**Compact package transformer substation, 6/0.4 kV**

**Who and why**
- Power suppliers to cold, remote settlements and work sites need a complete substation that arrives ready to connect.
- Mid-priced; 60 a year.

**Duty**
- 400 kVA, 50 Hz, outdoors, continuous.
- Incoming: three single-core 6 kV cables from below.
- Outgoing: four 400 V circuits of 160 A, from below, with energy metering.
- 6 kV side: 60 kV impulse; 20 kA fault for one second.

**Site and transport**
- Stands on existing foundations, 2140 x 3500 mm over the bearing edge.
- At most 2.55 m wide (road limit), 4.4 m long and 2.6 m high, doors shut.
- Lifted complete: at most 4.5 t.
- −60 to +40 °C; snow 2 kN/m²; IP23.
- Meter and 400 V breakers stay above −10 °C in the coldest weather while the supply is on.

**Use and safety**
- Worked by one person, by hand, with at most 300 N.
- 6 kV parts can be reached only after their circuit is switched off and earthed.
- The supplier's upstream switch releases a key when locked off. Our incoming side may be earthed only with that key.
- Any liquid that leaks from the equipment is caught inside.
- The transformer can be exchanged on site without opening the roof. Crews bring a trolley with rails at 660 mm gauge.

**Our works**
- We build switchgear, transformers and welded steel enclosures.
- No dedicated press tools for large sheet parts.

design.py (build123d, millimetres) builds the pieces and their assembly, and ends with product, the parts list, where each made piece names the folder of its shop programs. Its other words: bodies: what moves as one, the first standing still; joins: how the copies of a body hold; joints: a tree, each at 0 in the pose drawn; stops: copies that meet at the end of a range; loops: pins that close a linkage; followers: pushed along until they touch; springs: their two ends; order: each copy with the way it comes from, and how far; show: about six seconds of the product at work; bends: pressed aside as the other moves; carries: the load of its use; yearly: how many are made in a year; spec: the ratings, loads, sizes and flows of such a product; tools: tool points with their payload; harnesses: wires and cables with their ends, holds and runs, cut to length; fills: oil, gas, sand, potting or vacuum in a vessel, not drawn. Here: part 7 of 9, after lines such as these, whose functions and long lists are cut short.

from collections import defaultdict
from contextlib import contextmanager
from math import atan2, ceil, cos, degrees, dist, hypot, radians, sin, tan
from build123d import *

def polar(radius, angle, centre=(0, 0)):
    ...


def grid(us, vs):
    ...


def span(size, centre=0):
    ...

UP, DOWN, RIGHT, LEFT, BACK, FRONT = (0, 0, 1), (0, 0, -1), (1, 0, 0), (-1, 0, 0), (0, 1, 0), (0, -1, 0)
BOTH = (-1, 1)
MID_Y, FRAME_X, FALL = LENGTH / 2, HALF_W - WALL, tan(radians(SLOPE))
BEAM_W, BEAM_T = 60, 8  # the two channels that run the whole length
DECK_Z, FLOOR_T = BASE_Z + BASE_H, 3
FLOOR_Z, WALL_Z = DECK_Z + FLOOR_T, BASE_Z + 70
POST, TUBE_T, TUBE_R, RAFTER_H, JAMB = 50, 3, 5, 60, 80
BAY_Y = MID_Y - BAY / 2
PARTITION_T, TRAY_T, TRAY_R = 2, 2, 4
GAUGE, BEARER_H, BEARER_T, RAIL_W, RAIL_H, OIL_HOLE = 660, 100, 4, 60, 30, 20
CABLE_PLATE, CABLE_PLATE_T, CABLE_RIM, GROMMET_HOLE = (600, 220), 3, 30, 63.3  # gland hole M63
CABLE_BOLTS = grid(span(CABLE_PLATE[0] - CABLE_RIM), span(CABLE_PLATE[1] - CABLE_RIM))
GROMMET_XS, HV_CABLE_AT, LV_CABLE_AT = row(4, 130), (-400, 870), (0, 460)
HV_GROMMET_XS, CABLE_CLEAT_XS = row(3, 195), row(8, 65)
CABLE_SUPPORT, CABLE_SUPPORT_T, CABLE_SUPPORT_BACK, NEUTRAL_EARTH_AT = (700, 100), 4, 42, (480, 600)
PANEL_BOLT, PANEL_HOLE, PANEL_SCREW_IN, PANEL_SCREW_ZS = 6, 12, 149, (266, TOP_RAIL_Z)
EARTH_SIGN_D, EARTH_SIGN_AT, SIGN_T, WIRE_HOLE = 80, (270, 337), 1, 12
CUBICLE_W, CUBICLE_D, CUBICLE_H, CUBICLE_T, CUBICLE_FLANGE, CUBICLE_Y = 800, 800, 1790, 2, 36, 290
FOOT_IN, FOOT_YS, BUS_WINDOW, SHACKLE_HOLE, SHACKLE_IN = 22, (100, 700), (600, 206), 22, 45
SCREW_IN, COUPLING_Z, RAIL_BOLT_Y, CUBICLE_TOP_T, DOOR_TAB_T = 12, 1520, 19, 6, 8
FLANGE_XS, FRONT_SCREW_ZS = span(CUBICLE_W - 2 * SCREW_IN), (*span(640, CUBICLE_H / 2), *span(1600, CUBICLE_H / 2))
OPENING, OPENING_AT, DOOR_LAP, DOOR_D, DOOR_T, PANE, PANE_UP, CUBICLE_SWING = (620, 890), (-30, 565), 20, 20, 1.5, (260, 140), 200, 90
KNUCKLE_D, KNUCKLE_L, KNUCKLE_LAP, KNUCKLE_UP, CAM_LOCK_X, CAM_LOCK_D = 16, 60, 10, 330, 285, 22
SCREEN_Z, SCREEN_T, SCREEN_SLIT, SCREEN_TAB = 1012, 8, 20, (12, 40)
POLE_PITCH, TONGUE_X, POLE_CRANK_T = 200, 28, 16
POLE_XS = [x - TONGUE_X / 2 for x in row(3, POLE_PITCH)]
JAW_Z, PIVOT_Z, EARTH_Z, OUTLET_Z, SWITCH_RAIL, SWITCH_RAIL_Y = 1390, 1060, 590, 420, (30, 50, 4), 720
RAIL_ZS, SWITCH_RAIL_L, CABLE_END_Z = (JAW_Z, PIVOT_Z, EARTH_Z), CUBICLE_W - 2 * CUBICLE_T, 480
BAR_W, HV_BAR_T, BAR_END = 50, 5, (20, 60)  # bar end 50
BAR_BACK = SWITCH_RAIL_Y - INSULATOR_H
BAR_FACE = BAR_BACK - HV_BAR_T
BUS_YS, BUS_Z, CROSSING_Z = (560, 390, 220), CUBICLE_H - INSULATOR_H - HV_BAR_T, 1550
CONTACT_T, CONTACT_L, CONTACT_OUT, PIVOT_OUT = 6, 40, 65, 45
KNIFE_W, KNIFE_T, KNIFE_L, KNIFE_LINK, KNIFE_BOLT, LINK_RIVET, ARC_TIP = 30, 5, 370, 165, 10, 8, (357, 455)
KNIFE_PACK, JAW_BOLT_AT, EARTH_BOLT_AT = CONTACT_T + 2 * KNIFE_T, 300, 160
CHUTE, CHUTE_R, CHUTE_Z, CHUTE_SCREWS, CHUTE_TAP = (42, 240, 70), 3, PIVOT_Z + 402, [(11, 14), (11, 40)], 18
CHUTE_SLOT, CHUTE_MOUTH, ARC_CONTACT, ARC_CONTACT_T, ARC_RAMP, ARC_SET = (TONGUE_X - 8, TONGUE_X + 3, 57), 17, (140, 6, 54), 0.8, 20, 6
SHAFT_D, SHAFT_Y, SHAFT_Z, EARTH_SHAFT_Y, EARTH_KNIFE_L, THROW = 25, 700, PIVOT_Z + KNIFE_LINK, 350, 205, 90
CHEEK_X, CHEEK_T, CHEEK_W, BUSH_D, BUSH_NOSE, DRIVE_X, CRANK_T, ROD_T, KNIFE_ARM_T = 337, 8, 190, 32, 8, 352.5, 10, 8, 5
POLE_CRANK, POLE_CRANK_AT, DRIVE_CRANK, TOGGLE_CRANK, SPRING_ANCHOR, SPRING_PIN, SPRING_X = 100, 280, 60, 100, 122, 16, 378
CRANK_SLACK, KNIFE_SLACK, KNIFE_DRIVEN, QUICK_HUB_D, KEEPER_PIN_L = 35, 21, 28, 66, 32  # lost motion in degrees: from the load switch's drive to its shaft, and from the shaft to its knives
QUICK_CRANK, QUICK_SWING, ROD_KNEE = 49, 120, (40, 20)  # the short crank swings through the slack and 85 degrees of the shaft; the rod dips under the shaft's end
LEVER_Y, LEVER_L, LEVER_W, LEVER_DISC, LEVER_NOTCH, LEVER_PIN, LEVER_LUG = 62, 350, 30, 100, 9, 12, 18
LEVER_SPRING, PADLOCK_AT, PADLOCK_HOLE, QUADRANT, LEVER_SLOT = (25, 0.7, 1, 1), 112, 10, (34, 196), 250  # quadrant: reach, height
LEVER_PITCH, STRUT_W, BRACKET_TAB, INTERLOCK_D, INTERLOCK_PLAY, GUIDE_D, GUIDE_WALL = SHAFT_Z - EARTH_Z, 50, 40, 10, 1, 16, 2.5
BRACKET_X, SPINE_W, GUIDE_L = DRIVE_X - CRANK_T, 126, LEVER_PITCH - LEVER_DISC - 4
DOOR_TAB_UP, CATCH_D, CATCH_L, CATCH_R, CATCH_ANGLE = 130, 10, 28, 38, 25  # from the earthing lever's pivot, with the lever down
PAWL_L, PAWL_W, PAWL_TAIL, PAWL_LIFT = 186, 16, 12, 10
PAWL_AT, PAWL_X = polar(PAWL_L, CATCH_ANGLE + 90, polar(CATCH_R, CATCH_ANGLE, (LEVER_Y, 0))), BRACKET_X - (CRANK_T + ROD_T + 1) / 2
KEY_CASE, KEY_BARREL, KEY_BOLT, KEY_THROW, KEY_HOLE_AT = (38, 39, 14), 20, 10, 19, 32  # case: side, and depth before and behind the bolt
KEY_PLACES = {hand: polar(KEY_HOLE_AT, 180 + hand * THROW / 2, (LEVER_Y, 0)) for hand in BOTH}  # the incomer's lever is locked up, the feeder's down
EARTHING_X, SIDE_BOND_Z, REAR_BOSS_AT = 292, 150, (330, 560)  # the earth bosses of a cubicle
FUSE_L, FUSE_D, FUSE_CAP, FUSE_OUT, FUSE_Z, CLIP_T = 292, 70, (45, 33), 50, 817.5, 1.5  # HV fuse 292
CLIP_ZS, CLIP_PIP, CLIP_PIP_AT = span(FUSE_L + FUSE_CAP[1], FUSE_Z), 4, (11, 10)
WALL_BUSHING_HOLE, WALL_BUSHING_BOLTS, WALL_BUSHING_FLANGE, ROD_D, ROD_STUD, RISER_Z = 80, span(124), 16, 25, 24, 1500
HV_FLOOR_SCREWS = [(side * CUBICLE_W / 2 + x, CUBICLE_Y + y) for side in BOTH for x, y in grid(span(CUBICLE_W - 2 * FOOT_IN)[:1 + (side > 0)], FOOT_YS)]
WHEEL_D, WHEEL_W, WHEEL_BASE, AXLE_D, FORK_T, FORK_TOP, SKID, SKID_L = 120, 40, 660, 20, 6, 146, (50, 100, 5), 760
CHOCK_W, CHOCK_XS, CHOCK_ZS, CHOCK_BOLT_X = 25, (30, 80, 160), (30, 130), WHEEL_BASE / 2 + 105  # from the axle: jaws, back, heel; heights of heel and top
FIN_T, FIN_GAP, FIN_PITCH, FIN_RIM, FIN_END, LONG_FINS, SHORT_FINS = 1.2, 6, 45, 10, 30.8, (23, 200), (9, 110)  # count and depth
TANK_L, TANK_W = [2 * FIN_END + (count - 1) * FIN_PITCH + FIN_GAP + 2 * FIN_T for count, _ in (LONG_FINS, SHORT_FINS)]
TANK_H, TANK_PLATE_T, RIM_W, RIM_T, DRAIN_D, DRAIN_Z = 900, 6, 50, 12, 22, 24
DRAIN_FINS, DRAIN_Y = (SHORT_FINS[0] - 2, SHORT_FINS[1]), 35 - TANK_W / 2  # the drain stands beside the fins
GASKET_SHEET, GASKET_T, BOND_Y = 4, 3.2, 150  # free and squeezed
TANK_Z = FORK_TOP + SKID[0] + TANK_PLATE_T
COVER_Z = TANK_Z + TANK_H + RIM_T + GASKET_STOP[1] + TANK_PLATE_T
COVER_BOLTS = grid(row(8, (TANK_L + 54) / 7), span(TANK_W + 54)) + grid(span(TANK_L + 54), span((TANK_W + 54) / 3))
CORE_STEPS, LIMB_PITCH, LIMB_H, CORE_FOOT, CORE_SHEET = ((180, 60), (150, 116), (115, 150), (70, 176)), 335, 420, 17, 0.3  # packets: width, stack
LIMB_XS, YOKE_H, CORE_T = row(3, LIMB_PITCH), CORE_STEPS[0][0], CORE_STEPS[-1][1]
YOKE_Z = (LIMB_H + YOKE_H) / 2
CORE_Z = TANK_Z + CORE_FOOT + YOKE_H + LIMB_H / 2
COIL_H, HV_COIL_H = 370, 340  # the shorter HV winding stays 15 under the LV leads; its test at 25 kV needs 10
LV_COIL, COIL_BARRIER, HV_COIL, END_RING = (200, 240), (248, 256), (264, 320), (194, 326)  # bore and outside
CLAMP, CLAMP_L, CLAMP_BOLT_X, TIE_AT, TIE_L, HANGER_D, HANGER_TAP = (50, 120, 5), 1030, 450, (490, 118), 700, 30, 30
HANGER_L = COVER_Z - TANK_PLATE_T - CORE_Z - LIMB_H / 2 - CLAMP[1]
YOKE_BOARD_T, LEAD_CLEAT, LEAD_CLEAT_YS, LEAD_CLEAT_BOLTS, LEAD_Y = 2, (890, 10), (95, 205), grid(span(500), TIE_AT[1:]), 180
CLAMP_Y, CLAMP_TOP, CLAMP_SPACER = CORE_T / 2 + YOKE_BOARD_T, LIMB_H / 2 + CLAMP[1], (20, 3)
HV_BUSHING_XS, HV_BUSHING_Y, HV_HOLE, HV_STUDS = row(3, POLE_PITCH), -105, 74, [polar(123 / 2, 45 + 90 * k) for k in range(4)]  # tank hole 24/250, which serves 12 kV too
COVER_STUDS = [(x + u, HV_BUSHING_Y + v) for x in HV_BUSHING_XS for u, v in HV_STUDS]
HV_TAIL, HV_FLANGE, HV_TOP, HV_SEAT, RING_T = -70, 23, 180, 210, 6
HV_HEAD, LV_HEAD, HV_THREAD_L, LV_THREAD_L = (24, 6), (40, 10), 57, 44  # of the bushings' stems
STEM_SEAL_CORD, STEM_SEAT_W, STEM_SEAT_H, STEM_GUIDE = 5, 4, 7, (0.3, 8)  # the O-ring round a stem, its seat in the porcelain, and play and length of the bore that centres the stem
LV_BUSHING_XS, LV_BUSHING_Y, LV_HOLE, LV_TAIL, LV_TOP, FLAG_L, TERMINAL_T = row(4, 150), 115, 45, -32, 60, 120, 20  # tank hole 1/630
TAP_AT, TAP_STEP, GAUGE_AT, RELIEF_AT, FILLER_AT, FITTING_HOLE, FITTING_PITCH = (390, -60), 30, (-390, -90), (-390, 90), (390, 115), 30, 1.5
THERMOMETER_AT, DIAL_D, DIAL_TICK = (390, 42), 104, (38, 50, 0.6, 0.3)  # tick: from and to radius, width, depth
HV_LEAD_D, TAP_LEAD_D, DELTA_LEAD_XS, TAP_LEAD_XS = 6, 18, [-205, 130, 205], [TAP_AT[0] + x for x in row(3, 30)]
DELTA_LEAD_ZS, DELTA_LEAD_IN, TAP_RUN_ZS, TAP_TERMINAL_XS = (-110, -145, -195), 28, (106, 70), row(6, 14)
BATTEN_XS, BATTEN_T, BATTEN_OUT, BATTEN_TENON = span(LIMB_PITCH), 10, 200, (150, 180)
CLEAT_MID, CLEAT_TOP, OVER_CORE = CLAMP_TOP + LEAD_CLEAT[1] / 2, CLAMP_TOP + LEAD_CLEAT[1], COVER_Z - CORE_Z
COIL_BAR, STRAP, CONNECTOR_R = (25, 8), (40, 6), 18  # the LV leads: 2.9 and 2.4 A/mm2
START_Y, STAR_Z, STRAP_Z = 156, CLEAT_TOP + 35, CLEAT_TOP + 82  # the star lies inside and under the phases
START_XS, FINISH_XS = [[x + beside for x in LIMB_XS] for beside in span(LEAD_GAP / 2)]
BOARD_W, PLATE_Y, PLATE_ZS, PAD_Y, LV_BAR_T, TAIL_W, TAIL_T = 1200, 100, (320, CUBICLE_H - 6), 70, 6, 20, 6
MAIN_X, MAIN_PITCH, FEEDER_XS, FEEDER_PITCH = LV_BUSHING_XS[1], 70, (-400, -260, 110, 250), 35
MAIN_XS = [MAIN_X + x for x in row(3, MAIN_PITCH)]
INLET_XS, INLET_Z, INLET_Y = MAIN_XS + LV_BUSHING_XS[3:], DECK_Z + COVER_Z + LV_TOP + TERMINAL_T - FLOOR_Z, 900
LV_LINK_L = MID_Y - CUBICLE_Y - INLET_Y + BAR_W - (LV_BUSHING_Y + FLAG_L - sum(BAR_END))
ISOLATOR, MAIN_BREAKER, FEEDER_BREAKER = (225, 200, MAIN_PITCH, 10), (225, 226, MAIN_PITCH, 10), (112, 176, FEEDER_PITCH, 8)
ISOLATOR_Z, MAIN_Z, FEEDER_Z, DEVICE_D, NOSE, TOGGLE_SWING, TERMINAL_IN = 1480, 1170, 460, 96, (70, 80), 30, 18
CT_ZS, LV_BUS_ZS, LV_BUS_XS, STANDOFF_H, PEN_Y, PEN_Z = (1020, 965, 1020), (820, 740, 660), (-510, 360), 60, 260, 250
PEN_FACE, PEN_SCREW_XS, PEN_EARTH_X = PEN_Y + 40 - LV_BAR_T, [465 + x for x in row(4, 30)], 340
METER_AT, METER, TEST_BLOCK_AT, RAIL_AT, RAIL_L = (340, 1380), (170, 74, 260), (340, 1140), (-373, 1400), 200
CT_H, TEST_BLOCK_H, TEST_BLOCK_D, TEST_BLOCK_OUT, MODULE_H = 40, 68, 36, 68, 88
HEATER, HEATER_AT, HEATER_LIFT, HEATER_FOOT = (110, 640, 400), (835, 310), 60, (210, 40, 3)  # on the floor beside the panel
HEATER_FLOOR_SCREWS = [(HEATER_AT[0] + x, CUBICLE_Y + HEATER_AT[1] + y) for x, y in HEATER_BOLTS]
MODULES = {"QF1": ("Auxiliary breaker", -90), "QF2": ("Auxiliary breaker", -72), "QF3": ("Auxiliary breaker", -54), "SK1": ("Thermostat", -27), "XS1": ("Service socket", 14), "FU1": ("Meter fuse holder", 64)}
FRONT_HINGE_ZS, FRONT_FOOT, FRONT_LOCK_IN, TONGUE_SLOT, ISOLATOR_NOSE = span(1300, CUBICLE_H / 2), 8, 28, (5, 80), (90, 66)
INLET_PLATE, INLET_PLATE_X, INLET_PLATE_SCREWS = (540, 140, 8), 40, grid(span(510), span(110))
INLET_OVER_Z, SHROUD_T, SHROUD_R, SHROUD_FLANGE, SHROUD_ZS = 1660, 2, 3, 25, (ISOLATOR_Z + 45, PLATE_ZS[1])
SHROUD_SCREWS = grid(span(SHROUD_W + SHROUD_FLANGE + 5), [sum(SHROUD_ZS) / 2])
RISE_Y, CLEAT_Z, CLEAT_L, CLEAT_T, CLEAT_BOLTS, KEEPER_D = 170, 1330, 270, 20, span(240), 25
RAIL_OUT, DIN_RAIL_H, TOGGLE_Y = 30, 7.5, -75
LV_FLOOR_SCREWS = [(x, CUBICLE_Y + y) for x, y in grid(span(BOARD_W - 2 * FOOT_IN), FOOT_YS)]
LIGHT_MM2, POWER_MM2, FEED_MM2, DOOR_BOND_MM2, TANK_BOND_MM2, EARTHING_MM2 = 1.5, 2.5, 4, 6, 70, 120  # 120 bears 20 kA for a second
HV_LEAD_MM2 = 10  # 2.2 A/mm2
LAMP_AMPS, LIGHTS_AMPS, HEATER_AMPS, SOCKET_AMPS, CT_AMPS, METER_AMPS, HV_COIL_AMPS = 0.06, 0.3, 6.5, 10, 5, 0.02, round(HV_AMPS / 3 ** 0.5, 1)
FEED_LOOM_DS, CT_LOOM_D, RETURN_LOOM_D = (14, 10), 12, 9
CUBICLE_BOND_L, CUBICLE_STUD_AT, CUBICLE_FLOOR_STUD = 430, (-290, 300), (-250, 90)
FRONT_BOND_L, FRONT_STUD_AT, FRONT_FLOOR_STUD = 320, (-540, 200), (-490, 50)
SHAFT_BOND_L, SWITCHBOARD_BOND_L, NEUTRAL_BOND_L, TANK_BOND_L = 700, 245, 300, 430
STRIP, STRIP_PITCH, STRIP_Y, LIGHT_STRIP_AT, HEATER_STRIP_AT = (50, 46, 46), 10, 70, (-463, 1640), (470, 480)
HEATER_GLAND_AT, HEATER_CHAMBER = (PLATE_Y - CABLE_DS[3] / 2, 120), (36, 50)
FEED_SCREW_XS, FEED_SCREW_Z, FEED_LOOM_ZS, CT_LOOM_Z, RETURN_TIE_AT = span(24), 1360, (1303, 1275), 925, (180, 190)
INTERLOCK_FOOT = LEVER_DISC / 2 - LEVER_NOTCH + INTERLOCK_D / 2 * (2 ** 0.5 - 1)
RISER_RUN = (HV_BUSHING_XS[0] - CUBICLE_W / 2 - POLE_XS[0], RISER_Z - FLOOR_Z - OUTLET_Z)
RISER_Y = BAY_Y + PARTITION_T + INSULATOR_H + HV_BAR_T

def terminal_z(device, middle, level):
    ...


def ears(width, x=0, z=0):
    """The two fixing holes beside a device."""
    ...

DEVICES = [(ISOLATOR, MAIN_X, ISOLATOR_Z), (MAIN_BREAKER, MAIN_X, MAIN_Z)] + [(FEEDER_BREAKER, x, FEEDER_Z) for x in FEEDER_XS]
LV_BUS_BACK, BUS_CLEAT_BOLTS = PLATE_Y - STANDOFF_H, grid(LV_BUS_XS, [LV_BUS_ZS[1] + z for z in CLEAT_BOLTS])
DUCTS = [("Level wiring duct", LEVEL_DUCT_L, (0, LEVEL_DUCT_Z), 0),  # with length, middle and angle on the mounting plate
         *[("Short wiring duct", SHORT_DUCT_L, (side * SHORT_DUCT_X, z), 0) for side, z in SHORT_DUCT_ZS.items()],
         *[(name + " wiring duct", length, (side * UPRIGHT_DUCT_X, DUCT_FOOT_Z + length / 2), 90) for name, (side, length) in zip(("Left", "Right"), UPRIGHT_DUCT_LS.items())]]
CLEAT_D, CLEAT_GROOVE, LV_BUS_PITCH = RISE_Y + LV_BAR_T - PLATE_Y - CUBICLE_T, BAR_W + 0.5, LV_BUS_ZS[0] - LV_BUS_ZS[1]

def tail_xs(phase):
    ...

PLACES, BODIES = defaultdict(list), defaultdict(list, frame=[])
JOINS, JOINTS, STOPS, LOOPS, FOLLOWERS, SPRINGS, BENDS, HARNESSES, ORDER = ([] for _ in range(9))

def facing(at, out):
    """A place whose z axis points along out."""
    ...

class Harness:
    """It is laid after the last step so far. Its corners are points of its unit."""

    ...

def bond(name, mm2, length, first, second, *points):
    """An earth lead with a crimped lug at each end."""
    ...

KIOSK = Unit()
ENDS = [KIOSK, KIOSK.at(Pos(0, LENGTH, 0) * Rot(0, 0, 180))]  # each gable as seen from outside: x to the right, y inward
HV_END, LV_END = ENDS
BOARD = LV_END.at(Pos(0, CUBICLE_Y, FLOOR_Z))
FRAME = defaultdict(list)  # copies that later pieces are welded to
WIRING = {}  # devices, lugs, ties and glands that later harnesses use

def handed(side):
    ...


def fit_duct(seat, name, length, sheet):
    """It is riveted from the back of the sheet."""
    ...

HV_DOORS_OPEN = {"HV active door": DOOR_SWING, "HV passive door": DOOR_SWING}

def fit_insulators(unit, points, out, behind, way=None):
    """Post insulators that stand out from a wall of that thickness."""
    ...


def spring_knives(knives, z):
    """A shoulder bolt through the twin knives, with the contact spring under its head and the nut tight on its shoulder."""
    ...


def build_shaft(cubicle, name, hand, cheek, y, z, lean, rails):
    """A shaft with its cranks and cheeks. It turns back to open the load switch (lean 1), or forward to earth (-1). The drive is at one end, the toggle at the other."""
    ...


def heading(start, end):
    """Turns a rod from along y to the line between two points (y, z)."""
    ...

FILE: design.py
def fit_drive(cubicle, name, hand, kind, z, lean, driver, after):
    """Both levers point up in service. The earthing lever, its rod and its crank make a parallelogram; the switch's rod crosses over."""
    out, quick = (hand, 0, 0), lean > 0
    seat = cubicle.at(Pos(hand * DRIVE_X, LEVER_Y, z))
    lever = seat.at(body=name + " lever")
    with seat.aside(lever.body, out, 60):
        handle = lever.put(kind + " lever", Rot(-THROW / 2, 0, 0) * Rot(0, 90 - 90 * lean, 0))
        if not quick:
            lever.put("Catch pin", facing((hand * CRANK_T / 2, *polar(CATCH_R, CATCH_ANGLE - THROW)), (-hand, 0, 0)), (-hand, 0, 0), 20, press=handle)
    held = {"holds_by": seat.put("Lever spring", facing((hand * CRANK_T / 2, 0, 0), out), out, 10) + handle} if quick else {}
    seat.put("Lever screw", facing((-hand * CRANK_T / 2, 0, 0), out), out, 23)
    near, far = polar(lean * DRIVE_CRANK, 90 - THROW / 2), polar(QUICK_CRANK, QUICK_SWING / 2 - 90) if quick else polar(DRIVE_CRANK, -THROW / 2 - 90)
    rod = lever.at(Pos(hand * (CRANK_T + ROD_T + 1) / 2, *near) * heading(near, (far[0] + SHAFT_Y - LEVER_Y, far[1])), name + " rod")
    rod.put(kind + " rod", way=out, travel=10)
    eye = (hand * (DRIVE_X + CRANK_T / 2), *far)
    lever.put("Rod screw", facing((hand * CRANK_T / 2, *near), out), out, 20)
    driver.put("Rod screw", facing(eye, out), out, 20)
    lever.joint("hinge", cubicle, RIGHT, (0, THROW), after=after, **held)
    rod.joint("hinge", lever, RIGHT, None)
    LOOPS.append({"between": [rod.body, driver.body], "at": driver.point(*eye), "axis": RIGHT})
    return lever, handle


def fit_key_lock(seat, name, steel, thrown, way, kind="Key lock", **more):
    """Its bolt comes out along x."""
    drawn = KEY_THROW * thrown
    bolt = seat.at(Pos(drawn, 0, 0), name)
    case = seat.put(kind, way=way, weld=steel)
    pin = bolt.put(kind + " bolt", way=None)
    bolt.joint("slide", seat, RIGHT, (-drawn, KEY_THROW - drawn), holds_by=pin + case, **more)
    for at in (-drawn, KEY_THROW - drawn):
        bolt.stop(at, pin, case)


def earthing_steps(name):
    """What moves, in this order, to earth a cubicle. The incomer's lock takes the key that the supply's own switch frees when it is locked open."""
    return [*HV_DOORS_OPEN.items(), (name + " switch lever", THROW), *[("incomer key lock", -KEY_THROW)] * (name == "incomer"), (name + " earthing lever", THROW)]


def fit_pole(cubicle, name, phase, fused):
    pole = cubicle.at(Pos(POLE_XS[phase], 0, 0))
    pole.put(("Rear", "Middle", "Front")[phase] + " dropper bar", Pos(0, BAR_BACK, JAW_Z), FRONT, 20)
    clips = []
    if fused:
        for bar, z, clip_z in zip(("Lower fuse bar", "Upper fuse bar"), (EARTH_Z, PIVOT_Z), CLIP_ZS):
            with pole.aside(f"{bar.lower()} {phase + 1}", FRONT, 20):
                pole.put(bar, Pos(0, BAR_BACK, z))
                clips += pole.put("Fuse clip", Pos(0, BAR_FACE - FUSE_OUT, clip_z) * Rot(0, 180 * (clip_z > FUSE_Z), 0), FRONT, 20)
                pole.joint_bolts(8, 20, [(0, BAR_BACK, clip_z)], BACK)
    else:
        pole.put("Cable terminal bar", Pos(0, BAR_BACK, PIVOT_Z), FRONT, 20)
    pole.put("Contact angle", [Pos(0, BAR_FACE, z) for z in RAIL_ZS], FRONT, 20)
    pole.joint_bolts(10, 30, [(0, BAR_FACE - CONTACT_T, z) for z in RAIL_ZS], FRONT)
    pole.brought_from((0, -70, 0), (0, 0, 80), (0, -600, 0))
    leaf = pole.put("Arcing contact", Pos(0, BAR_FACE, CHUTE_Z), FRONT, 700)
    pole.put("Arc chute", Pos(0, BAR_FACE - ARC_CONTACT_T, CHUTE_Z), FRONT, 700)
    pole.bolts(6, 20, [(x, BAR_BACK, CHUTE_Z + z) for x, z in CHUTE_SCREWS], BACK)
    knife = pole.at(Pos(TONGUE_X, BAR_FACE - PIVOT_OUT, PIVOT_Z), f"{name} knife {phase + 1}")
    with pole.aside(knife.body, FRONT, 800):
        leaves = knife.put("Switch knife", Pos(-(CONTACT_T + KNIFE_T) / 2, 0, 0))
        tip = knife.put("Arcing tip", way=RIGHT, solder=leaves)  # silver brazed
        knife.put("Switch knife", Pos((CONTACT_T + KNIFE_T) / 2, 0, 0), RIGHT)
        arm = knife.put("Knife arm", way=BACK)
        knife.put("Link rivet", facing((KNIFE_PACK / 2 + 0.1, 0, KNIFE_LINK), RIGHT), RIGHT, 30)
        spring_knives(knife, JAW_BOLT_AT)
    spring_knives(knife, 0)
    pin = pole.at(body=name + " switch shaft").put("Pole pin", facing(((TONGUE_X + POLE_CRANK_T) / 2, *polar(POLE_CRANK, POLE_CRANK_AT, (SHAFT_Y, SHAFT_Z))), RIGHT), RIGHT, 35)
    BENDS.append(leaf + tip)
    knife.joint("hinge", cubicle, RIGHT, (0, KNIFE_DRIVEN + KNIFE_SLACK))
    FOLLOWERS.append({"joint": knife.body, "between": arm + pin, "pushed": True})
    if fused:
        pole.put("HV fuse", Pos(0, BAR_FACE - FUSE_OUT, FUSE_Z), FRONT, 70, clamp=clips)


def side_place(side, width=CUBICLE_W):
    return Pos(side * width / 2, CUBICLE_D / 2, CUBICLE_H / 2) * Rot(0, 0, 90 * side)


def screw_front(cubicle, side):
    cubicle.screws(4.8, 13, [(FLANGE_XS[side > 0], -CUBICLE_T, z) for z in FRONT_SCREW_ZS], FRONT)


def screw_top(cubicle, side):
    cubicle.screws(4.8, 19, [(FLANGE_XS[side > 0], y, CUBICLE_H + CUBICLE_TOP_T) for y in FOOT_YS], UP)


def build_cubicle(cubicle, name, hand):
    """Still without its top and outer side. The incomer (hand -1) has its drives on the left, the transformer feeder on the right."""
    side = cubicle.put("Cubicle inner side", side_place(-hand))
    if hand > 0:  # the switchboard's own bond; the two cubicles are bolted together on bare metal
        WIRING["switchboard boss"] = cubicle.earth_stud(12, (-SWITCH_RAIL_L / 2, EARTH_SHAFT_Y, SIDE_BOND_Z), RIGHT, (0, 1, -1), side)
    rails = cubicle.put("Switch rail", [Pos(0, SWITCH_RAIL_Y, z) for z in RAIL_ZS], (hand, 0, 0), weld=side)
    quick_crank, *_ = build_shaft(cubicle, name + " switch", hand, "Switch cheek", SHAFT_Y, SHAFT_Z, 1, rails[:2])
    earthing_shaft, *earthing_stop = build_shaft(cubicle, name + " earthing", hand, "Earthing cheek", EARTH_SHAFT_Y, EARTH_Z, -1, rails[2:])
    fit_insulators(cubicle, [(x, SWITCH_RAIL_Y, z) for x, z in grid(POLE_XS, RAIL_ZS)], FRONT, SWITCH_RAIL[2], [(0, -150, 0), (0, 0, 80), (0, -600, 0)])
    for phase in range(3):
        fit_pole(cubicle, name, phase, fused=hand > 0)
    cubicle.put("Fuse screen" if hand > 0 else "Cable screen", Pos(0, 0, SCREEN_Z) * Rot(0, 90 - 90 * hand, 0), (hand, 0, 0), 850)
    steps = earthing_steps(name)
    with cubicle.aside(name + " lever bracket", FRONT, 700):
        bracket = cubicle.put("Lever bracket", Pos(hand * BRACKET_X, 0, EARTH_Z + LEVER_PITCH / 2), weld=FRAME[cubicle, "cheeks", hand])
        guide = cubicle.put("Interlock guide", Pos(hand * DRIVE_X, LEVER_Y, EARTH_Z + LEVER_PITCH / 2), (hand, 0, 0), weld=bracket)
        inside = cubicle.at(Pos(hand * (BRACKET_X - CRANK_T / 2), 0, EARTH_Z))
        fit_key_lock(inside.at(Pos(0, *KEY_PLACES[hand]) * Rot(0, 90 - 90 * hand, 0)), name + " key lock", bracket, hand < 0, LEFT, after=dict(steps) if hand > 0 else HV_DOORS_OPEN)
        pawl = cubicle.at(Pos(hand * PAWL_X, 0, EARTH_Z) * Pos(0, *PAWL_AT), name + " pawl")
        FRAME[cubicle, "pawl"] = pawl.put("Door pawl", way=(-hand, 0, 0))
        inside.put("Rod screw", facing((0, *PAWL_AT), (-hand, 0, 0)), (-hand, 0, 0))
    earthing, lever = fit_drive(cubicle, name + " earthing", hand, "Earthing", EARTH_Z, -1, earthing_shaft, dict(steps[:-1]))
    pawl.joint("hinge", cubicle, RIGHT, (-PAWL_LIFT, 0))
    interlock = cubicle.at(Pos(hand * DRIVE_X, LEVER_Y, EARTH_Z + INTERLOCK_FOOT), name + " interlock")
    FOLLOWERS.append({"joint": interlock.body, "between": interlock.put("Interlock bar", travel=1300) + lever, "toward": -1})
    interlock.joint("slide", cubicle, UP, (0, round(LEVER_DISC / 2 - INTERLOCK_FOOT + 0.3, 1)))
    switch, lever = fit_drive(cubicle, name + " switch", hand, "Switch", SHAFT_Z, 1, quick_crank, HV_DOORS_OPEN)
    for at in (0, THROW):
        earthing.stop(at, *earthing_stop)
        switch.stop(at, lever, guide)
    with cubicle.aside(name + " front", [(0, -QUADRANT[0] - 1, 0), (0, -250, 250)]):  # over the levers
        FRAME[name, "front"] = cubicle.put("Feeder cubicle front" if hand > 0 else "Cubicle front", Pos(0, -CUBICLE_T / 2, 0) * handed(hand))
        cubicle.put("Window pane", Pos(hand * OPENING_AT[0], 0, JAW_Z), BACK, glue=FRAME[name, "front"])
    screw_front(cubicle, -hand)


def fit_cam_lock(seat, name, drawn=0):
    tongue = seat.at(Rot(0, -drawn, 0), name)
    body = seat.put("Cam lock body", way=BACK)
    cam = tongue.put("Cam lock tongue", way=None)
    seat.put("Cam lock bezel", way=FRONT)
    tongue.joint("hinge", seat, FRONT, (-drawn, THROW - drawn), holds_by=cam + body)


def hang_cubicle_door(cubicle, name, hand, front):
    middle = cubicle.at(Pos(hand * OPENING_AT[0], -CUBICLE_T - DOOR_D, OPENING_AT[1]) * Rot(0, 90 - 90 * hand, 0))
    leaf = middle.at(body=name + " door")
    axis = Pos(-OPENING[0] / 2 - DOOR_LAP - KNUCKLE_D / 2 - 1, 0, 0)
    knuckles = [axis * Pos(0, 0, z) for z in span(2 * KNUCKLE_UP)]
    with middle.aside(leaf.body, [(-22, 0, 0), (0, -500, 0)]):
        door = leaf.put("Cubicle door")
        tab = cubicle.at(body=leaf.body).put("Door interlock tab", Pos(0, -CUBICLE_T - DOOR_D - DOOR_TAB_T / 2, EARTH_Z) * handed(hand), FRONT, weld=door)
        stud = cubicle.at(body=leaf.body).earth_stud(6, (hand * CUBICLE_STUD_AT[0], DOOR_T - CUBICLE_T - DOOR_D, CUBICLE_STUD_AT[1]), BACK, DOWN, door)
        wings = leaf.put("Cubicle hinge wing", knuckles, LEFT, weld=door)
        hinges = middle.put("Cubicle hinge", knuckles, None, weld=front)
        leaf.put("Window pane", Pos(0, DOOR_T, PANE_UP), BACK, glue=door)
        fit_cam_lock(leaf.at(Pos(CAM_LOCK_X, 0, 0)), name + " cam lock")
    leaf.at(axis).joint("hinge", cubicle, DOWN, (0, CUBICLE_SWING), after={**dict(earthing_steps(name)), name + " cam lock": THROW})
    FOLLOWERS.append({"joint": name + " pawl", "between": FRAME[cubicle, "pawl"] + tab, "toward": -1})
    bond(leaf.body, DOOR_BOND_MM2, CUBICLE_BOND_L, stud, WIRING["door stud", hand])
    leaf.stop(CUBICLE_SWING, wings, hinges)


def fit_cable_plate(end, name, at, grommet_xs):
    plate = end.at(Pos(*at, FLOOR_Z))
    sheet = plate.put(name, way=[(0, -90, 0), (0, 0, 60), (0, -900, 0)])
    plate.bolts(PANEL_BOLT, 12, [(x, y, CABLE_PLATE_T) for x, y in CABLE_BOLTS], UP)
    plate.put("Cable grommet", [Pos(x, 0, 0) for x in grommet_xs], snap=sheet)


def bolt_down(end, points):
    """Two screws in the foot of a side sheet; of two sheets that are bolted together, in one."""
    for k in range(0, len(points), 2):
        end.bolts(PANEL_BOLT, 12, [(x, y, FLOOR_Z + CUBICLE_T) for x, y in points[k:k + 2]], UP)
        end.brought_from((200 if points[k][0] < BOARD_W / 4 else -200, 0, 2 * CABLE_SUPPORT[1]), (0, -1200, 0))

def fit_hv_room():
    fit_cable_plate(HV_END, "HV cable plate", HV_CABLE_AT, HV_GROMMET_XS)
    wall_y, outlet_z = BAY_Y + PARTITION_T, FLOOR_Z + OUTLET_Z
    outlets = [CUBICLE_W / 2 + x for x in POLE_XS]
    KIOSK.put("Bushing plate", Pos(outlets[1], BAY_Y, outlet_z), FRONT, weld=FRAME[HV_END, "partition"])
    for k, x in enumerate(outlets):
        bushing = KIOSK.at(Pos(x, wall_y, outlet_z) * Rot(-90, 0, 0))
        with bushing.aside(f"wall bushing {k + 1}", UP, 260):
            bushing.put("Wall bushing", travel=300, overmould=bushing.put("Wall bushing rod"))
        bushing.joint_bolts(8, 30, [(0, y, WALL_BUSHING_FLANGE) for y in WALL_BUSHING_BOLTS], UP)
    fit_insulators(KIOSK, [(x, wall_y, RISER_Z) for x in HV_BUSHING_XS], BACK, PARTITION_T)
    KIOSK.put("HV riser bar", [Pos(x, RISER_Y, outlet_z) * Rot(0, degrees(atan2(*RISER_RUN)), 0) for x in outlets], BACK)
    KIOSK.joint_nuts([(x, RISER_Y, outlet_z) for x in outlets], BACK)
    cubicles = [(KIOSK.at(Pos(hand * CUBICLE_W / 2, CUBICLE_Y, FLOOR_Z)), name, hand) for name, hand in zip(("incomer", "feeder"), BOTH)]
    with KIOSK.aside("HV switchboard", FRONT, 1300):
        for cubicle, name, hand in cubicles:
            with cubicle.aside(name + " cubicle", RIGHT, 100):
                build_cubicle(cubicle, name, hand)
        KIOSK.bolts(10, 20, [(CUBICLE_T, CUBICLE_Y + y, FLOOR_Z + COUPLING_Z) for y in FOOT_YS], RIGHT, 2 * CUBICLE_T)
        KIOSK.put("HV busbar", [Pos(x, CUBICLE_Y + y, FLOOR_Z + BUS_Z) * Rot(0, 0, 90) * Rot(-90, 0, 0) for x, y in zip(POLE_XS, BUS_YS)], RIGHT, 1500)
        for cubicle, name, hand in cubicles:
            with cubicle.aside(name + " top", UP, 200):
                cubicle.put("Cubicle top", Pos(0, 0, CUBICLE_H))
                fit_insulators(cubicle, [(x, y, CUBICLE_H) for x, y in zip(POLE_XS, BUS_YS)], DOWN, CUBICLE_TOP_T)
            screw_top(cubicle, -hand)
            cubicle.joint_bolts(10, 30, [(x, y, BUS_Z - HV_BAR_T) for x, y in zip(POLE_XS, BUS_YS)], DOWN)
            cubicle.brought_from((hand * CUBICLE_W, 0, 0))
            cubicle.put("Cubicle outer side", side_place(hand), (hand, 0, 0))
            cubicle.bolts(8, 16, [(hand * CUBICLE_W / 2, SWITCH_RAIL_Y + RAIL_BOLT_Y, z) for z in RAIL_ZS], (hand, 0, 0))
            screw_top(cubicle, hand)
            screw_front(cubicle, hand)
    bolt_down(HV_END, HV_FLOOR_SCREWS)
    KIOSK.joint_nuts([(x, CUBICLE_Y + BAR_FACE, outlet_z) for x in outlets], FRONT)
    KIOSK.brought_from((0, 0, -120), (0, -1100, 0))
    bond("HV switchboard", EARTHING_MM2, SWITCHBOARD_BOND_L, WIRING["switchboard boss"], WIRING["rear boss", 1])
    for cubicle, name, hand in cubicles:
        bond(name + " earthing shaft", EARTHING_MM2, SHAFT_BOND_L, WIRING["shaft boss", hand], WIRING["front boss", hand])
        hang_cubicle_door(cubicle, name, hand, FRAME[name, "front"])


TRANSFORMER = KIOSK.at(Pos(0, MID_Y, DECK_Z))
COVER = TRANSFORMER.at(Pos(0, 0, COVER_Z))
CORE = TRANSFORMER.at(Pos(0, 0, CORE_Z))
TANK_BOND, BASE_BOND = ((WHEEL_BASE + SKID[1]) / 2, BOND_Y, FORK_TOP + SKID[0] / 2), (WHEEL_BASE, (GAUGE - POST) / 2, -BEAM_T - 30)
TIES = grid(span(2 * TIE_AT[0]), span(2 * TIE_AT[1]))


def build_tank():
    floor = TRANSFORMER.put("Tank floor", Pos(0, 0, TANK_Z))
    walls = []
    for name, turn, length, out in (("Long", 0, TANK_L, TANK_W / 2), ("Long", 180, TANK_L, TANK_W / 2), ("Short", 90, TANK_W, TANK_L / 2 - FIN_T), ("Drain", -90, TANK_W, TANK_L / 2 - FIN_T)):
        walls += TRANSFORMER.at(Rot(0, 0, turn)).put(name + " fin wall", Pos(-length / 2, out, TANK_Z), BACK, weld=floor + walls[:2] * (name != "Long"))
    rim = TRANSFORMER.put("Tank rim", Pos(0, 0, TANK_Z + TANK_H), weld=walls)
    TRANSFORMER.put("Gasket stop", Pos(0, 0, TANK_Z + TANK_H + RIM_T), weld=rim)  # tack welds
    TRANSFORMER.put("Oil drain", facing((TANK_L / 2, DRAIN_Y, TANK_Z + DRAIN_Z), RIGHT), RIGHT, 130, weld=walls[3:])
    skids = TRANSFORMER.put("Skid", [Pos(x, 0, FORK_TOP) for x in span(WHEEL_BASE)], DOWN, weld=floor)
    WIRING["tank boss"] = TRANSFORMER.earth_stud(12, TANK_BOND, RIGHT, DOWN, skids[1:])
    wheels = grid(span(WHEEL_BASE), span(GAUGE))
    forks = TRANSFORMER.put("Roller fork", [Pos(x, y, WHEEL_D / 2) for x, y in wheels], DOWN)
    JOINS.extend([fork, skids[k // 2], "weld"] for k, fork in enumerate(forks))
    for y, rail in zip(span(GAUGE), FRAME["rails"]):
        TRANSFORMER.put("Roller", [Pos(x, y, WHEEL_D / 2) for x in span(WHEEL_BASE)], DOWN, 100, rests=[rail])
    for (x, y), fork in zip(wheels, forks):
        TRANSFORMER.put("Roller axle", Pos(x, y, WHEEL_D / 2), FRONT, 80, weld=[fork])
    TRANSFORMER.put("Cover gasket", Pos(0, 0, TANK_Z + TANK_H + RIM_T))


def clamp_yoke(level):
    z = level * (LIMB_H + CLAMP[1]) / 2
    for side in BOTH:
        seat = CORE.at(Pos(0, side * CLAMP_Y, z) * handed(side))
        with seat.aside(f"yoke clamp {len(PLACES['Yoke clamp']) + 1}", [(0, 6, 0), (0, 0, 250)] if level > 0 else BACK, 120):  # the upper ones come down inside the coil bars
            WIRING["Yoke clamp", level, side] = seat.put("Yoke clamp")
            seat.put("Yoke insulation", way=FRONT, glue=WIRING["Yoke clamp", level, side])
    CORE.put("Clamp spacer", [facing((x, 0, z), BACK) for x in span(2 * CLAMP_BOLT_X)], (0, 0, level), CLAMP[1])
    CORE.bolts(12, 210, [(x, -CLAMP_Y - CLAMP[2], z) for x in span(2 * CLAMP_BOLT_X)], FRONT, 2 * (CLAMP_Y + CLAMP[2]))


def build_core():
    yoke = CORE.put("Core yoke", Pos(0, 0, -YOKE_Z) * Rot(180, 0, 0))
    clamp_yoke(-1)
    TRANSFORMER.put("Core foot", [Pos(x, 0, TANK_Z) for x in span(WHEEL_BASE)], DOWN, glue=yoke)
    limbs = CORE.put("Outer limb", [Pos(side * LIMB_PITCH, 0, 0) * handed(side) for side in BOTH], UP, 200, glue=yoke)
    limbs += CORE.put("Middle limb", travel=200, glue=yoke)
    starts, finishes = [], []
    for x, start, finish in zip(LIMB_XS, START_XS, FINISH_XS):
        seat = CORE.put("Winding end ring", Pos(x, 0, -LIMB_H / 2), UP, 620, glue=yoke)
        coils = [CORE.put(name, Pos(x, 0, 0), UP, 620, glue=seat)[0] for name in ("Core duct", "LV winding", "LV duct", "Winding barrier", "HV duct", "HV winding")]
        starts += CORE.put("LV start bar", Pos(start, 0, 0), weld=coils[1:2])
        finishes += CORE.put("LV finish bar", Pos(finish, 0, 0), weld=coils[1:2])
        CORE.put("Winding end ring", Pos(x, 0, LIMB_H / 2) * Rot(0, 180, 0), UP, 220, glue=coils[1::2])
        WIRING["HV winding", x] = coils[-1:]
    WIRING["Core yoke"] = CORE.put("Core yoke", Pos(0, 0, YOKE_Z), UP, 200, glue=limbs)
    clamp_yoke(1)
    for x in BATTEN_XS:
        WIRING["Lead batten", x] = CORE.put("Lead batten", Pos(x, 0, 0), FRONT, 120, glue=WIRING["Yoke clamp", -1, -1] + WIRING["Yoke clamp", 1, -1])
    for side, name in zip(BOTH, ("HV lead cleat", "LV lead cleat")):
        WIRING[name] = CORE.put(name, Pos(0, 0, CLAMP_TOP), UP, 130)
        CORE.bolts(5, 16, [(x, side * y, CLAMP_TOP + LEAD_CLEAT[1]) for x, y in LEAD_CLEAT_BOLTS], UP)
    CORE.put("Star bar", Pos(0, START_Y - COIL_BAR[1] / 2, STAR_Z), UP, 100)
    CORE.joint_bolts(10, 30, [(x, START_Y - COIL_BAR[1] / 2 - STRAP[1], STAR_Z) for x in START_XS], FRONT, STRAP[1] + COIL_BAR[1])
    for phase, bar in enumerate(finishes):
        CORE.put(f"Phase strap L{phase + 1}", Pos(0, LEAD_Y - COIL_BAR[1] / 2, STRAP_Z), solder=[bar])  # silver solder, by torch


def build_cover():
    plate = COVER.put("Tank cover")
    COVER.put("Cover lug", [Pos(x, 0, 0) for x in span(2 * TIE_AT[0])], weld=plate)
    COVER.put("Core hanger", [Pos(x, y, -TANK_PLATE_T - HANGER_L) for x, y in TIES], DOWN, weld=plate)
    JOINS.extend([stud, plate[0], "weld"] for stud in COVER.standard("Stud M10x45", "ROD M10x45", [(x, y, 40) for x, y in COVER_STUDS], UP, 20))
    high = [Pos(x, HV_BUSHING_Y, 0) for x in HV_BUSHING_XS]
    COVER.put("HV bushing gasket", high)
    COVER.put("HV porcelain", high, UP, 130)
    COVER.put("HV clamp ring", [at * Pos(0, 0, HV_FLANGE) for at in high], UP, 180)
    COVER.nuts(10, [(x, y, HV_FLANGE + RING_T) for x, y in COVER_STUDS], UP)
    WIRING["HV stem"] = COVER.put("HV stem", high, DOWN, 320)
    COVER.put("HV stem seal", [at * Pos(0, 0, HV_TOP - STEM_SEAT_H) for at in high], UP, 70)
    COVER.put("HV bushing cap", [at * Pos(0, 0, HV_TOP) for at in high])
    low = [Pos(x, LV_BUSHING_Y, 0) for x in LV_BUSHING_XS]
    COVER.put("LV bushing gasket", low)
    COVER.put("LV porcelain", low)
    COVER.put("LV lower porcelain", low, DOWN)
    for k, (at, x) in enumerate(zip(low, LV_BUSHING_XS)):
        with COVER.aside(f"LV stem {k + 1}", DOWN, 150):  # silver soldered on the bench, away from the porcelain
            pin = COVER.put("LV stem", at)
            CORE.put("Phase connector" if k else "Neutral connector", Pos(x, 0, 0), DOWN, solder=pin)
    COVER.put("LV stem seal", [at * Pos(0, 0, LV_TOP - STEM_SEAT_H) for at in low])
    COVER.put("LV terminal flag", [at * Pos(0, 0, LV_TOP) for at in low])
    COVER.nuts(20, [(x, LV_BUSHING_Y, LV_TOP + TERMINAL_T) for x in LV_BUSHING_XS], UP)
    tap = COVER.at(Pos(*TAP_AT), "tap switch")
    COVER.put("Tap switch gasket", Pos(*TAP_AT, -TANK_PLATE_T - GASKET_SHEET), DOWN)
    body = WIRING["Tap switch"] = COVER.put("Tap switch", Pos(*TAP_AT), DOWN)
    spindle = tap.put("Tap spindle", way=None)
    COVER.put("Tap dial", Pos(*TAP_AT))
    COVER.put("Tap switch nut", Pos(*TAP_AT, SIGN_T))
    tap.put("Tap handle")
    tap.joint("hinge", COVER, UP, span(4 * TAP_STEP), holds_by=spindle + body)
    for name, at in (("Oil gauge", GAUGE_AT), ("Relief valve", RELIEF_AT), ("Oil filler", FILLER_AT), ("Oil thermometer", THERMOMETER_AT)):
        COVER.put(name, Pos(*at))


def fit_transformer():
    """It rolls in against two welded chocks, and two bolted ones hold it there."""
    for y, rail in zip(span(GAUGE), FRAME["rails"]):
        TRANSFORMER.put("Wheel chock", Pos(-WHEEL_BASE / 2, y, 0) * handed(-1), RIGHT, 1600, weld=[rail])
    base_boss = TRANSFORMER.earth_stud(12, BASE_BOND, FRONT, LEFT, FRAME["bearers"][1:])
    TRANSFORMER.brought_from((0, 0, 400), (1000, 0, 0))
    with TRANSFORMER.aside("transformer", RIGHT, 1900):
        build_tank()
        with TRANSFORMER.aside("active part", UP, 1000):
            build_core()
            with COVER.aside("tank cover", UP, 200):
                build_cover()
            under = -LIMB_H / 2 - CLAMP[1]
            CORE.standard(f"Stud M12x{TIE_L}", f"ROD M12x{TIE_L}", [(x, y, under - 16) for x, y in TIES], DOWN, TIE_L)
            CORE.nuts(12, [(x, y, under) for x, y in TIES], DOWN)
            for x, (y, z) in zip(LV_BUSHING_XS, [(START_Y, STAR_Z)] + [(LEAD_Y, STRAP_Z)] * 3):
                CORE.joint_bolts(12, 30, [(x, y - COIL_BAR[1] / 2 + STRAP[1], z)], BACK, 2 * STRAP[1])
                CORE.brought_from((0, -10, STRAP_Z - z), (0, -400, 0))
            wire_hv_windings()
            wire_taps()
            earth_core()
        for side in BOTH:
            COVER.bolts(10, 25, [(x, y, 0) for x, y in COVER_BOLTS if side * y > 0], UP)
            COVER.brought_from((0, side * 450, 0))
    TRANSFORMER.put("Wheel chock", [Pos(WHEEL_BASE / 2, y, 0) for y in span(GAUGE)], RIGHT, 1600)
    TRANSFORMER.bolts(12, 40, [(CHOCK_BOLT_X, y, CHOCK_ZS[0]) for y in span(GAUGE)], UP)
    bond("tank", TANK_BOND_MM2, TANK_BOND_L, WIRING["tank boss"], base_boss)
    KIOSK.put("HV link bar", [Pos(x, RISER_Y, RISER_Z) for x in HV_BUSHING_XS])
    KIOSK.joint_bolts(10, 30, [(x, RISER_Y + HV_BAR_T, RISER_Z) for x in HV_BUSHING_XS], BACK)
    COVER.joint_nuts([(x, HV_BUSHING_Y, HV_SEAT + HV_BAR_T) for x in HV_BUSHING_XS], UP)
    COVER.brought_from((0, 0, 60), (1500, 0, 0))
    for x, to in zip(LV_BUSHING_XS, INLET_XS[::-1]):
        bar = COVER.at(Pos(x, LV_BUSHING_Y + FLAG_L - sum(BAR_END), LV_TOP + TERMINAL_T + LV_BAR_T / 2))
        shift = -to - x
        bar.put("Cranked LV link bar" if shift else "Straight LV link bar", Rot(0, 180 * (shift < 0), 0))
        bar.joint_bolts(12, 25, [(0, y, LV_BAR_T / 2) for y in BAR_END], UP)
        bar.joint_bolts(12, 30, [(shift, LV_LINK_L - BAR_W / 2, LV_BAR_T / 2)], UP, 2 * LV_BAR_T)


def fit_device(name, width, x, z, joint=None, out=0):
    seat = BOARD.at(Pos(x, PLATE_Y - out, z))
    case = seat.put(name, way=FRONT, travel=120)
    if name == "Disconnector":
        handle = seat.at(body=joint)
        handle.joint("hinge", BOARD, FRONT, (0, THROW), holds_by=handle.put(name + " handle", way=None) + case)
    elif joint:
        handle = seat.at(Pos(0, TOGGLE_Y, 0) * Rot(-TOGGLE_SWING / 2, 0, 0), joint)
        handle.joint("hinge", BOARD, RIGHT, (0, TOGGLE_SWING), holds_by=handle.put(name + " toggle", way=None) + case)
    seat.screws(4.8, 13, [(u, -4, v) for u, v in ears(width)], FRONT)
    return case


def build_lv_panel():
    plate = WIRING["Mounting plate"] = BOARD.put("Mounting plate", Pos(0, PLATE_Y, sum(PLATE_ZS) / 2))
    for name, (x, z) in (("Rail bracket", RAIL_AT), ("Test block bracket", TEST_BLOCK_AT)):
        BOARD.put(name, Pos(x, PLATE_Y, z), FRONT, weld=plate)  # spot welds
    left, right = [side_place(side, BOARD_W) for side in BOTH]
    sides = FRAME[BOARD] = BOARD.put("LV panel side", left, LEFT, weld=plate)
    WIRING["Earth and neutral bar"] = BOARD.put("Earth and neutral bar", Pos(0, PEN_Y, PEN_Z), RIGHT)
    sides += BOARD.put("LV panel side", right, RIGHT, weld=plate)
    BOARD.put("LV panel top", Pos(0, 0, CUBICLE_H), weld=sides)
    for side, sheet in zip(BOTH, sides):
        WIRING["return tie", side] = BOARD.tie_bridge((side * (BOARD_W / 2 - CUBICLE_T), *RETURN_TIE_AT), (-side, 0, 0), BACK, RETURN_LOOM_D, [sheet])
    WIRING["lighting gland"] = BOARD.gland((LIGHT_STRIP_AT[0], STRIP_Y, CUBICLE_H + CUBICLE_T), UP)
    WIRING["heater gland"] = BOARD.gland((BOARD_W / 2, *HEATER_GLAND_AT), RIGHT)
    BOARD.put("Blind grommet", facing((CUBICLE_T - BOARD_W / 2, CUBICLE_D - HEATER_GLAND_AT[0], HEATER_GLAND_AT[1]), LEFT), LEFT, snap=sides[:1])
    for name, length, (x, z), angle in DUCTS:
        WIRING["duct", x] = fit_duct(BOARD.at(Pos(x, PLATE_Y, z) * Rot(0, -angle, 0)), name, length, CUBICLE_T)
    names = [("Disconnector", "disconnector"), ("Main breaker", "main breaker")] + [("Feeder breaker", f"outgoing breaker {k + 1}") for k in range(len(FEEDER_XS))]
    for (name, joint), (device, x, z) in zip(names, DEVICES):
        fit_device(name, device[0], x, z, joint)
    WIRING["P1"] = fit_device("Energy meter", METER[0], *METER_AT)
    WIRING["XT"] = fit_device("Test block", METER[0], *TEST_BLOCK_AT, out=TEST_BLOCK_OUT)
    WIRING["X1"], WIRING["X2"] = [fit_device("Terminal strip", STRIP[0], *at) for at in (LIGHT_STRIP_AT, HEATER_STRIP_AT)]
    seat = BOARD.at(Pos(RAIL_AT[0], PLATE_Y - RAIL_OUT, RAIL_AT[1]))
    rail = seat.put("DIN rail", way=FRONT, travel=100)
    seat.screws(4.8, 13, [(x, -1, 0) for x in span(RAIL_L - 25)], FRONT)
    for tag, (name, x) in MODULES.items():
        WIRING[tag] = seat.put(name, Pos(x, -DIN_RAIL_H, 0), FRONT, 100, snap=rail)
    for side in BOTH:
        BOARD.joint_bolts(10, 25, [(side * BOARD_W / 2, PEN_Y, PEN_Z)], (side, 0, 0), CUBICLE_T + LV_BAR_T)
        BOARD.brought_from((-side * 60, 0, 0), (0, -500, 0))
    BOARD.joint_bolts(6, 16, [(side * x, PEN_FACE, PEN_Z) for side, x in grid(BOTH, PEN_SCREW_XS)], FRONT)
    wire_panel()  # the ducts are filled and shut before the bars go over them
    supports = [Pos(x, PLATE_Y, LV_BUS_ZS[1]) * Rot(0, 90, 0) * Rot(0, 0, 180) for x in LV_BUS_XS]
    BOARD.put("Busbar standoff", supports, FRONT, 120)
    levels = [terminal_z(device, z, level) for device, _, z in DEVICES[:2] for level in (1, -1)]
    cleat = BOARD.at(Pos(MAIN_X, PLATE_Y + CUBICLE_T, CLEAT_Z))
    cleat.put("Bar cleat", way=BACK, travel=800)
    BOARD.put("LV inlet bar", [Pos(x, PAD_Y, levels[0]) for x in MAIN_XS], UP, 110)
    cleat.put("Cleat keeper", Pos(0, CLEAT_D, 0), BACK, 700)
    cleat.bolts(8, 100, [(x, -CUBICLE_T, 0) for x in CLEAT_BOLTS], FRONT)
    WIRING["Breaker link bar"] = BOARD.put("Breaker link bar", [Pos(x, PAD_Y, levels[2]) for x in MAIN_XS], FRONT, 100)
    feeder_top = terminal_z(FEEDER_BREAKER, FEEDER_Z, 1)
    for phase, x in enumerate(MAIN_XS):
        with BOARD.aside(f"main bar {phase + 1}", FRONT, 120):
            bar = BOARD.put(f"Main bar L{phase + 1}", Pos(x, PAD_Y, levels[3]) * Rot(0, 180, 0))
            WIRING["TA", phase] = BOARD.put("Current transformer", Pos(x, PAD_Y - LV_BAR_T / 2, CT_ZS[phase]), UP, 170, clamp=bar)
        BOARD.put(f"Feeder tail L{phase + 1}", [Pos(at, PAD_Y, feeder_top) for at in tail_xs(phase)], FRONT, 100)
        BOARD.joint_bolts(8, 20, [(at, PAD_Y - TAIL_T, feeder_top) for at in tail_xs(phase)], FRONT)
    BOARD.joint_bolts(10, 25, [(x, PAD_Y - LV_BAR_T, z) for x, z in grid(MAIN_XS, levels)], FRONT)
    shroud = BOARD.at(Pos(MAIN_X, PLATE_Y, 0))
    shroud.put("Inlet shroud", way=FRONT, travel=120)
    shroud.screws(4.8, 13, [(x, -SHROUD_T, z) for x, z in SHROUD_SCREWS], FRONT)
    for phase, z in enumerate(LV_BUS_ZS):
        BOARD.put(f"LV busbar L{phase + 1}", Pos(0, LV_BUS_BACK, z), FRONT)
        BOARD.joint_bolts(10, 25, [(MAIN_XS[phase], LV_BUS_BACK - LV_BAR_T, z)], FRONT, 2 * LV_BAR_T)
        BOARD.joint_bolts(6, 16, [(x, LV_BUS_BACK - LV_BAR_T, z) for x in tail_xs(phase)], FRONT)
    BOARD.put("Cleat keeper", [place * Pos(0, STANDOFF_H + LV_BAR_T, 0) for place in supports], FRONT)
    BOARD.bolts(8, 90, [(x, PLATE_Y + CUBICLE_T, z) for x, z in BUS_CLEAT_BOLTS], BACK)
    BOARD.joint_bolts(6, 16, [(x + beside, PAD_Y - LV_BAR_T, FEED_SCREW_Z) for x, beside in grid(MAIN_XS, FEED_SCREW_XS)], FRONT)
    wire_feeds()
    wire_current_transformers()
    wire_meter()
    BOARD.put("Neutral inlet bar", Pos(INLET_XS[3], PEN_Y + 40, PEN_Z), BACK, 500)
    BOARD.joint_bolts(12, 30, [(INLET_XS[3], PEN_FACE, PEN_Z)], FRONT, 2 * LV_BAR_T)
    earth_at = PEN_EARTH_X, PEN_FACE, PEN_Z
    WIRING["neutral lug"] = BOARD.lug(BOARD.joint_bolts(12, 30, [earth_at], FRONT, LV_BAR_T), 12, earth_at, DOWN)


def hang_lv_front():
    front = BOARD.at(body="LV panel door")
    axis = Pos(-BOARD_W / 2 - DOOR_D, KNUCKLE_D / 2 + 1, 0) * Rot(0, 0, -90)
    knuckles = [axis * Pos(0, 0, z) for z in FRONT_HINGE_ZS]
    with BOARD.aside(front.body, [(0, -12, 0), (0, 0, 12), (0, -400, 0)]):  # over the disconnector's handle
        sheet = front.put("LV panel front")
        stud = front.earth_stud(6, (FRONT_STUD_AT[0], 0, FRONT_STUD_AT[1]), BACK, DOWN, sheet)
        wings = front.put("Cubicle hinge wing", knuckles, BACK, weld=sheet)
        hinges = BOARD.put("Cubicle hinge", knuckles, None, weld=FRAME[BOARD][:1])
        fit_cam_lock(front.at(Pos(BOARD_W / 2 - FRONT_LOCK_IN, -DOOR_T, CUBICLE_H / 2)), "LV panel cam lock", THROW)
    front.at(knuckles[0]).joint("hinge", BOARD, DOWN, (0, CUBICLE_SWING), after={"main breaker": TOGGLE_SWING, "disconnector": THROW})
    front.stop(CUBICLE_SWING, wings, hinges)
    bond(front.body, DOOR_BOND_MM2, FRONT_BOND_L, stud, WIRING["panel front stud"])


def fit_lv_room():
    fit_cable_plate(LV_END, "Cable plate", LV_CABLE_AT, GROMMET_XS)
    inlet = LV_END.at(Pos(INLET_PLATE_X, BAY_Y + PARTITION_T, FLOOR_Z + INLET_Z))
    inlet.put("Bar inlet plate", way=BACK)
    inlet.screws(4.8, 19, [(x, INLET_PLATE[2], z) for x, z in INLET_PLATE_SCREWS], BACK)
    WIRING["Heater"] = BOARD.put("Heater", Pos(*HEATER_AT), FRONT, 1100)
    LV_END.bolts(PANEL_BOLT, 12, [(x, y, FLOOR_Z + HEATER_FOOT[2]) for x, y in HEATER_FLOOR_SCREWS], UP)
    LV_END.brought_from((0, -1200, 0))
    with BOARD.aside("LV panel", FRONT, 1400):
        build_lv_panel()
    bolt_down(LV_END, LV_FLOOR_SCREWS)
    bond("neutral", EARTHING_MM2, NEUTRAL_BOND_L, WIRING["neutral lug"], WIRING["neutral boss"])
    wire_heater()
    hang_lv_front()


# ---------------------------------------------------------------- Wiring
HV_LEAD = f"{HV_LEAD_MM2} mm2 flex brown, paper-wrapped"  # its ends are brazed


def through_battens(leads, start, finish, z):
    xs = [x for x in BATTEN_XS if min(start, finish) < x < max(start, finish)]
    return [leads.hold((x, -LEAD_Y, z), RIGHT, by=WIRING["Lead batten", x]) for x in sorted(xs, reverse=finish < start)]

def wire_hv_windings():
    """The delta: each winding's foot is joined to the next one's head, under that bushing's stem. The foot leads rise along the battens, behind the tap leads."""
    leads, end_z, stem_z = Harness("HV leads", CORE), HV_COIL_H / 2 - 5, OVER_CORE + HV_TAIL - HV_HEAD[1]
    for k, x in enumerate(LIMB_XS):
        for level, phase in ((1, k), (-1, (k + 1) % 3)):
            tag, stem_x = f"{'ABC'[k]} {'head' if level > 0 else 'foot'}", HV_BUSHING_XS[phase]
            coil = leads.end("coil " + tag, CORE.end(WIRING["HV winding", x], "weld", (x, -HV_COIL[1] / 2, level * end_z), FRONT))
            to, way = x, [(x, -LEAD_Y, level * end_z)]
            if level < 0:
                to, z = DELTA_LEAD_XS[phase], DELTA_LEAD_ZS[k]
                way += [(x + (60 if to > x else -60), -LEAD_Y, z), *through_battens(leads, x, to, z), (to, -LEAD_Y, z), (to, -LEAD_Y, z + 32)]
                batten, y = BATTEN_XS[to > 0], DELTA_LEAD_IN - LEAD_Y
                beside = span(BATTEN_T + HV_LEAD_D + 0.4, batten)[to > batten]
                tape = leads.held({**CORE.hold((beside, y, 0), UP, on=WIRING["Lead batten", batten]), "by": "tape"})
                way += [(beside, y, z + 68), tape, (beside, y, TAP_RUN_ZS[0] + 25), (to, -LEAD_Y, end_z + 25)]
            stem_x += 4 * level * (1 if phase == 2 else -1)  # side by side, each on the side that it comes from
            stem = leads.end("stem of " + tag, CORE.end(WIRING["HV stem"][phase:], "weld", (stem_x, HV_BUSHING_Y, stem_z), DOWN))
            cleat = leads.hold((to, -LEAD_Y, CLEAT_MID), UP, by=WIRING["HV lead cleat"])
            leads.dress(coil, *way, cleat, (to, -LEAD_Y, CLEAT_TOP + 25), (stem_x, HV_BUSHING_Y, stem_z - 30), stem)
            leads.wire(f"6 kV {'ABC'[phase]}", coil, stem, HV_LEAD, HV_COIL_AMPS)
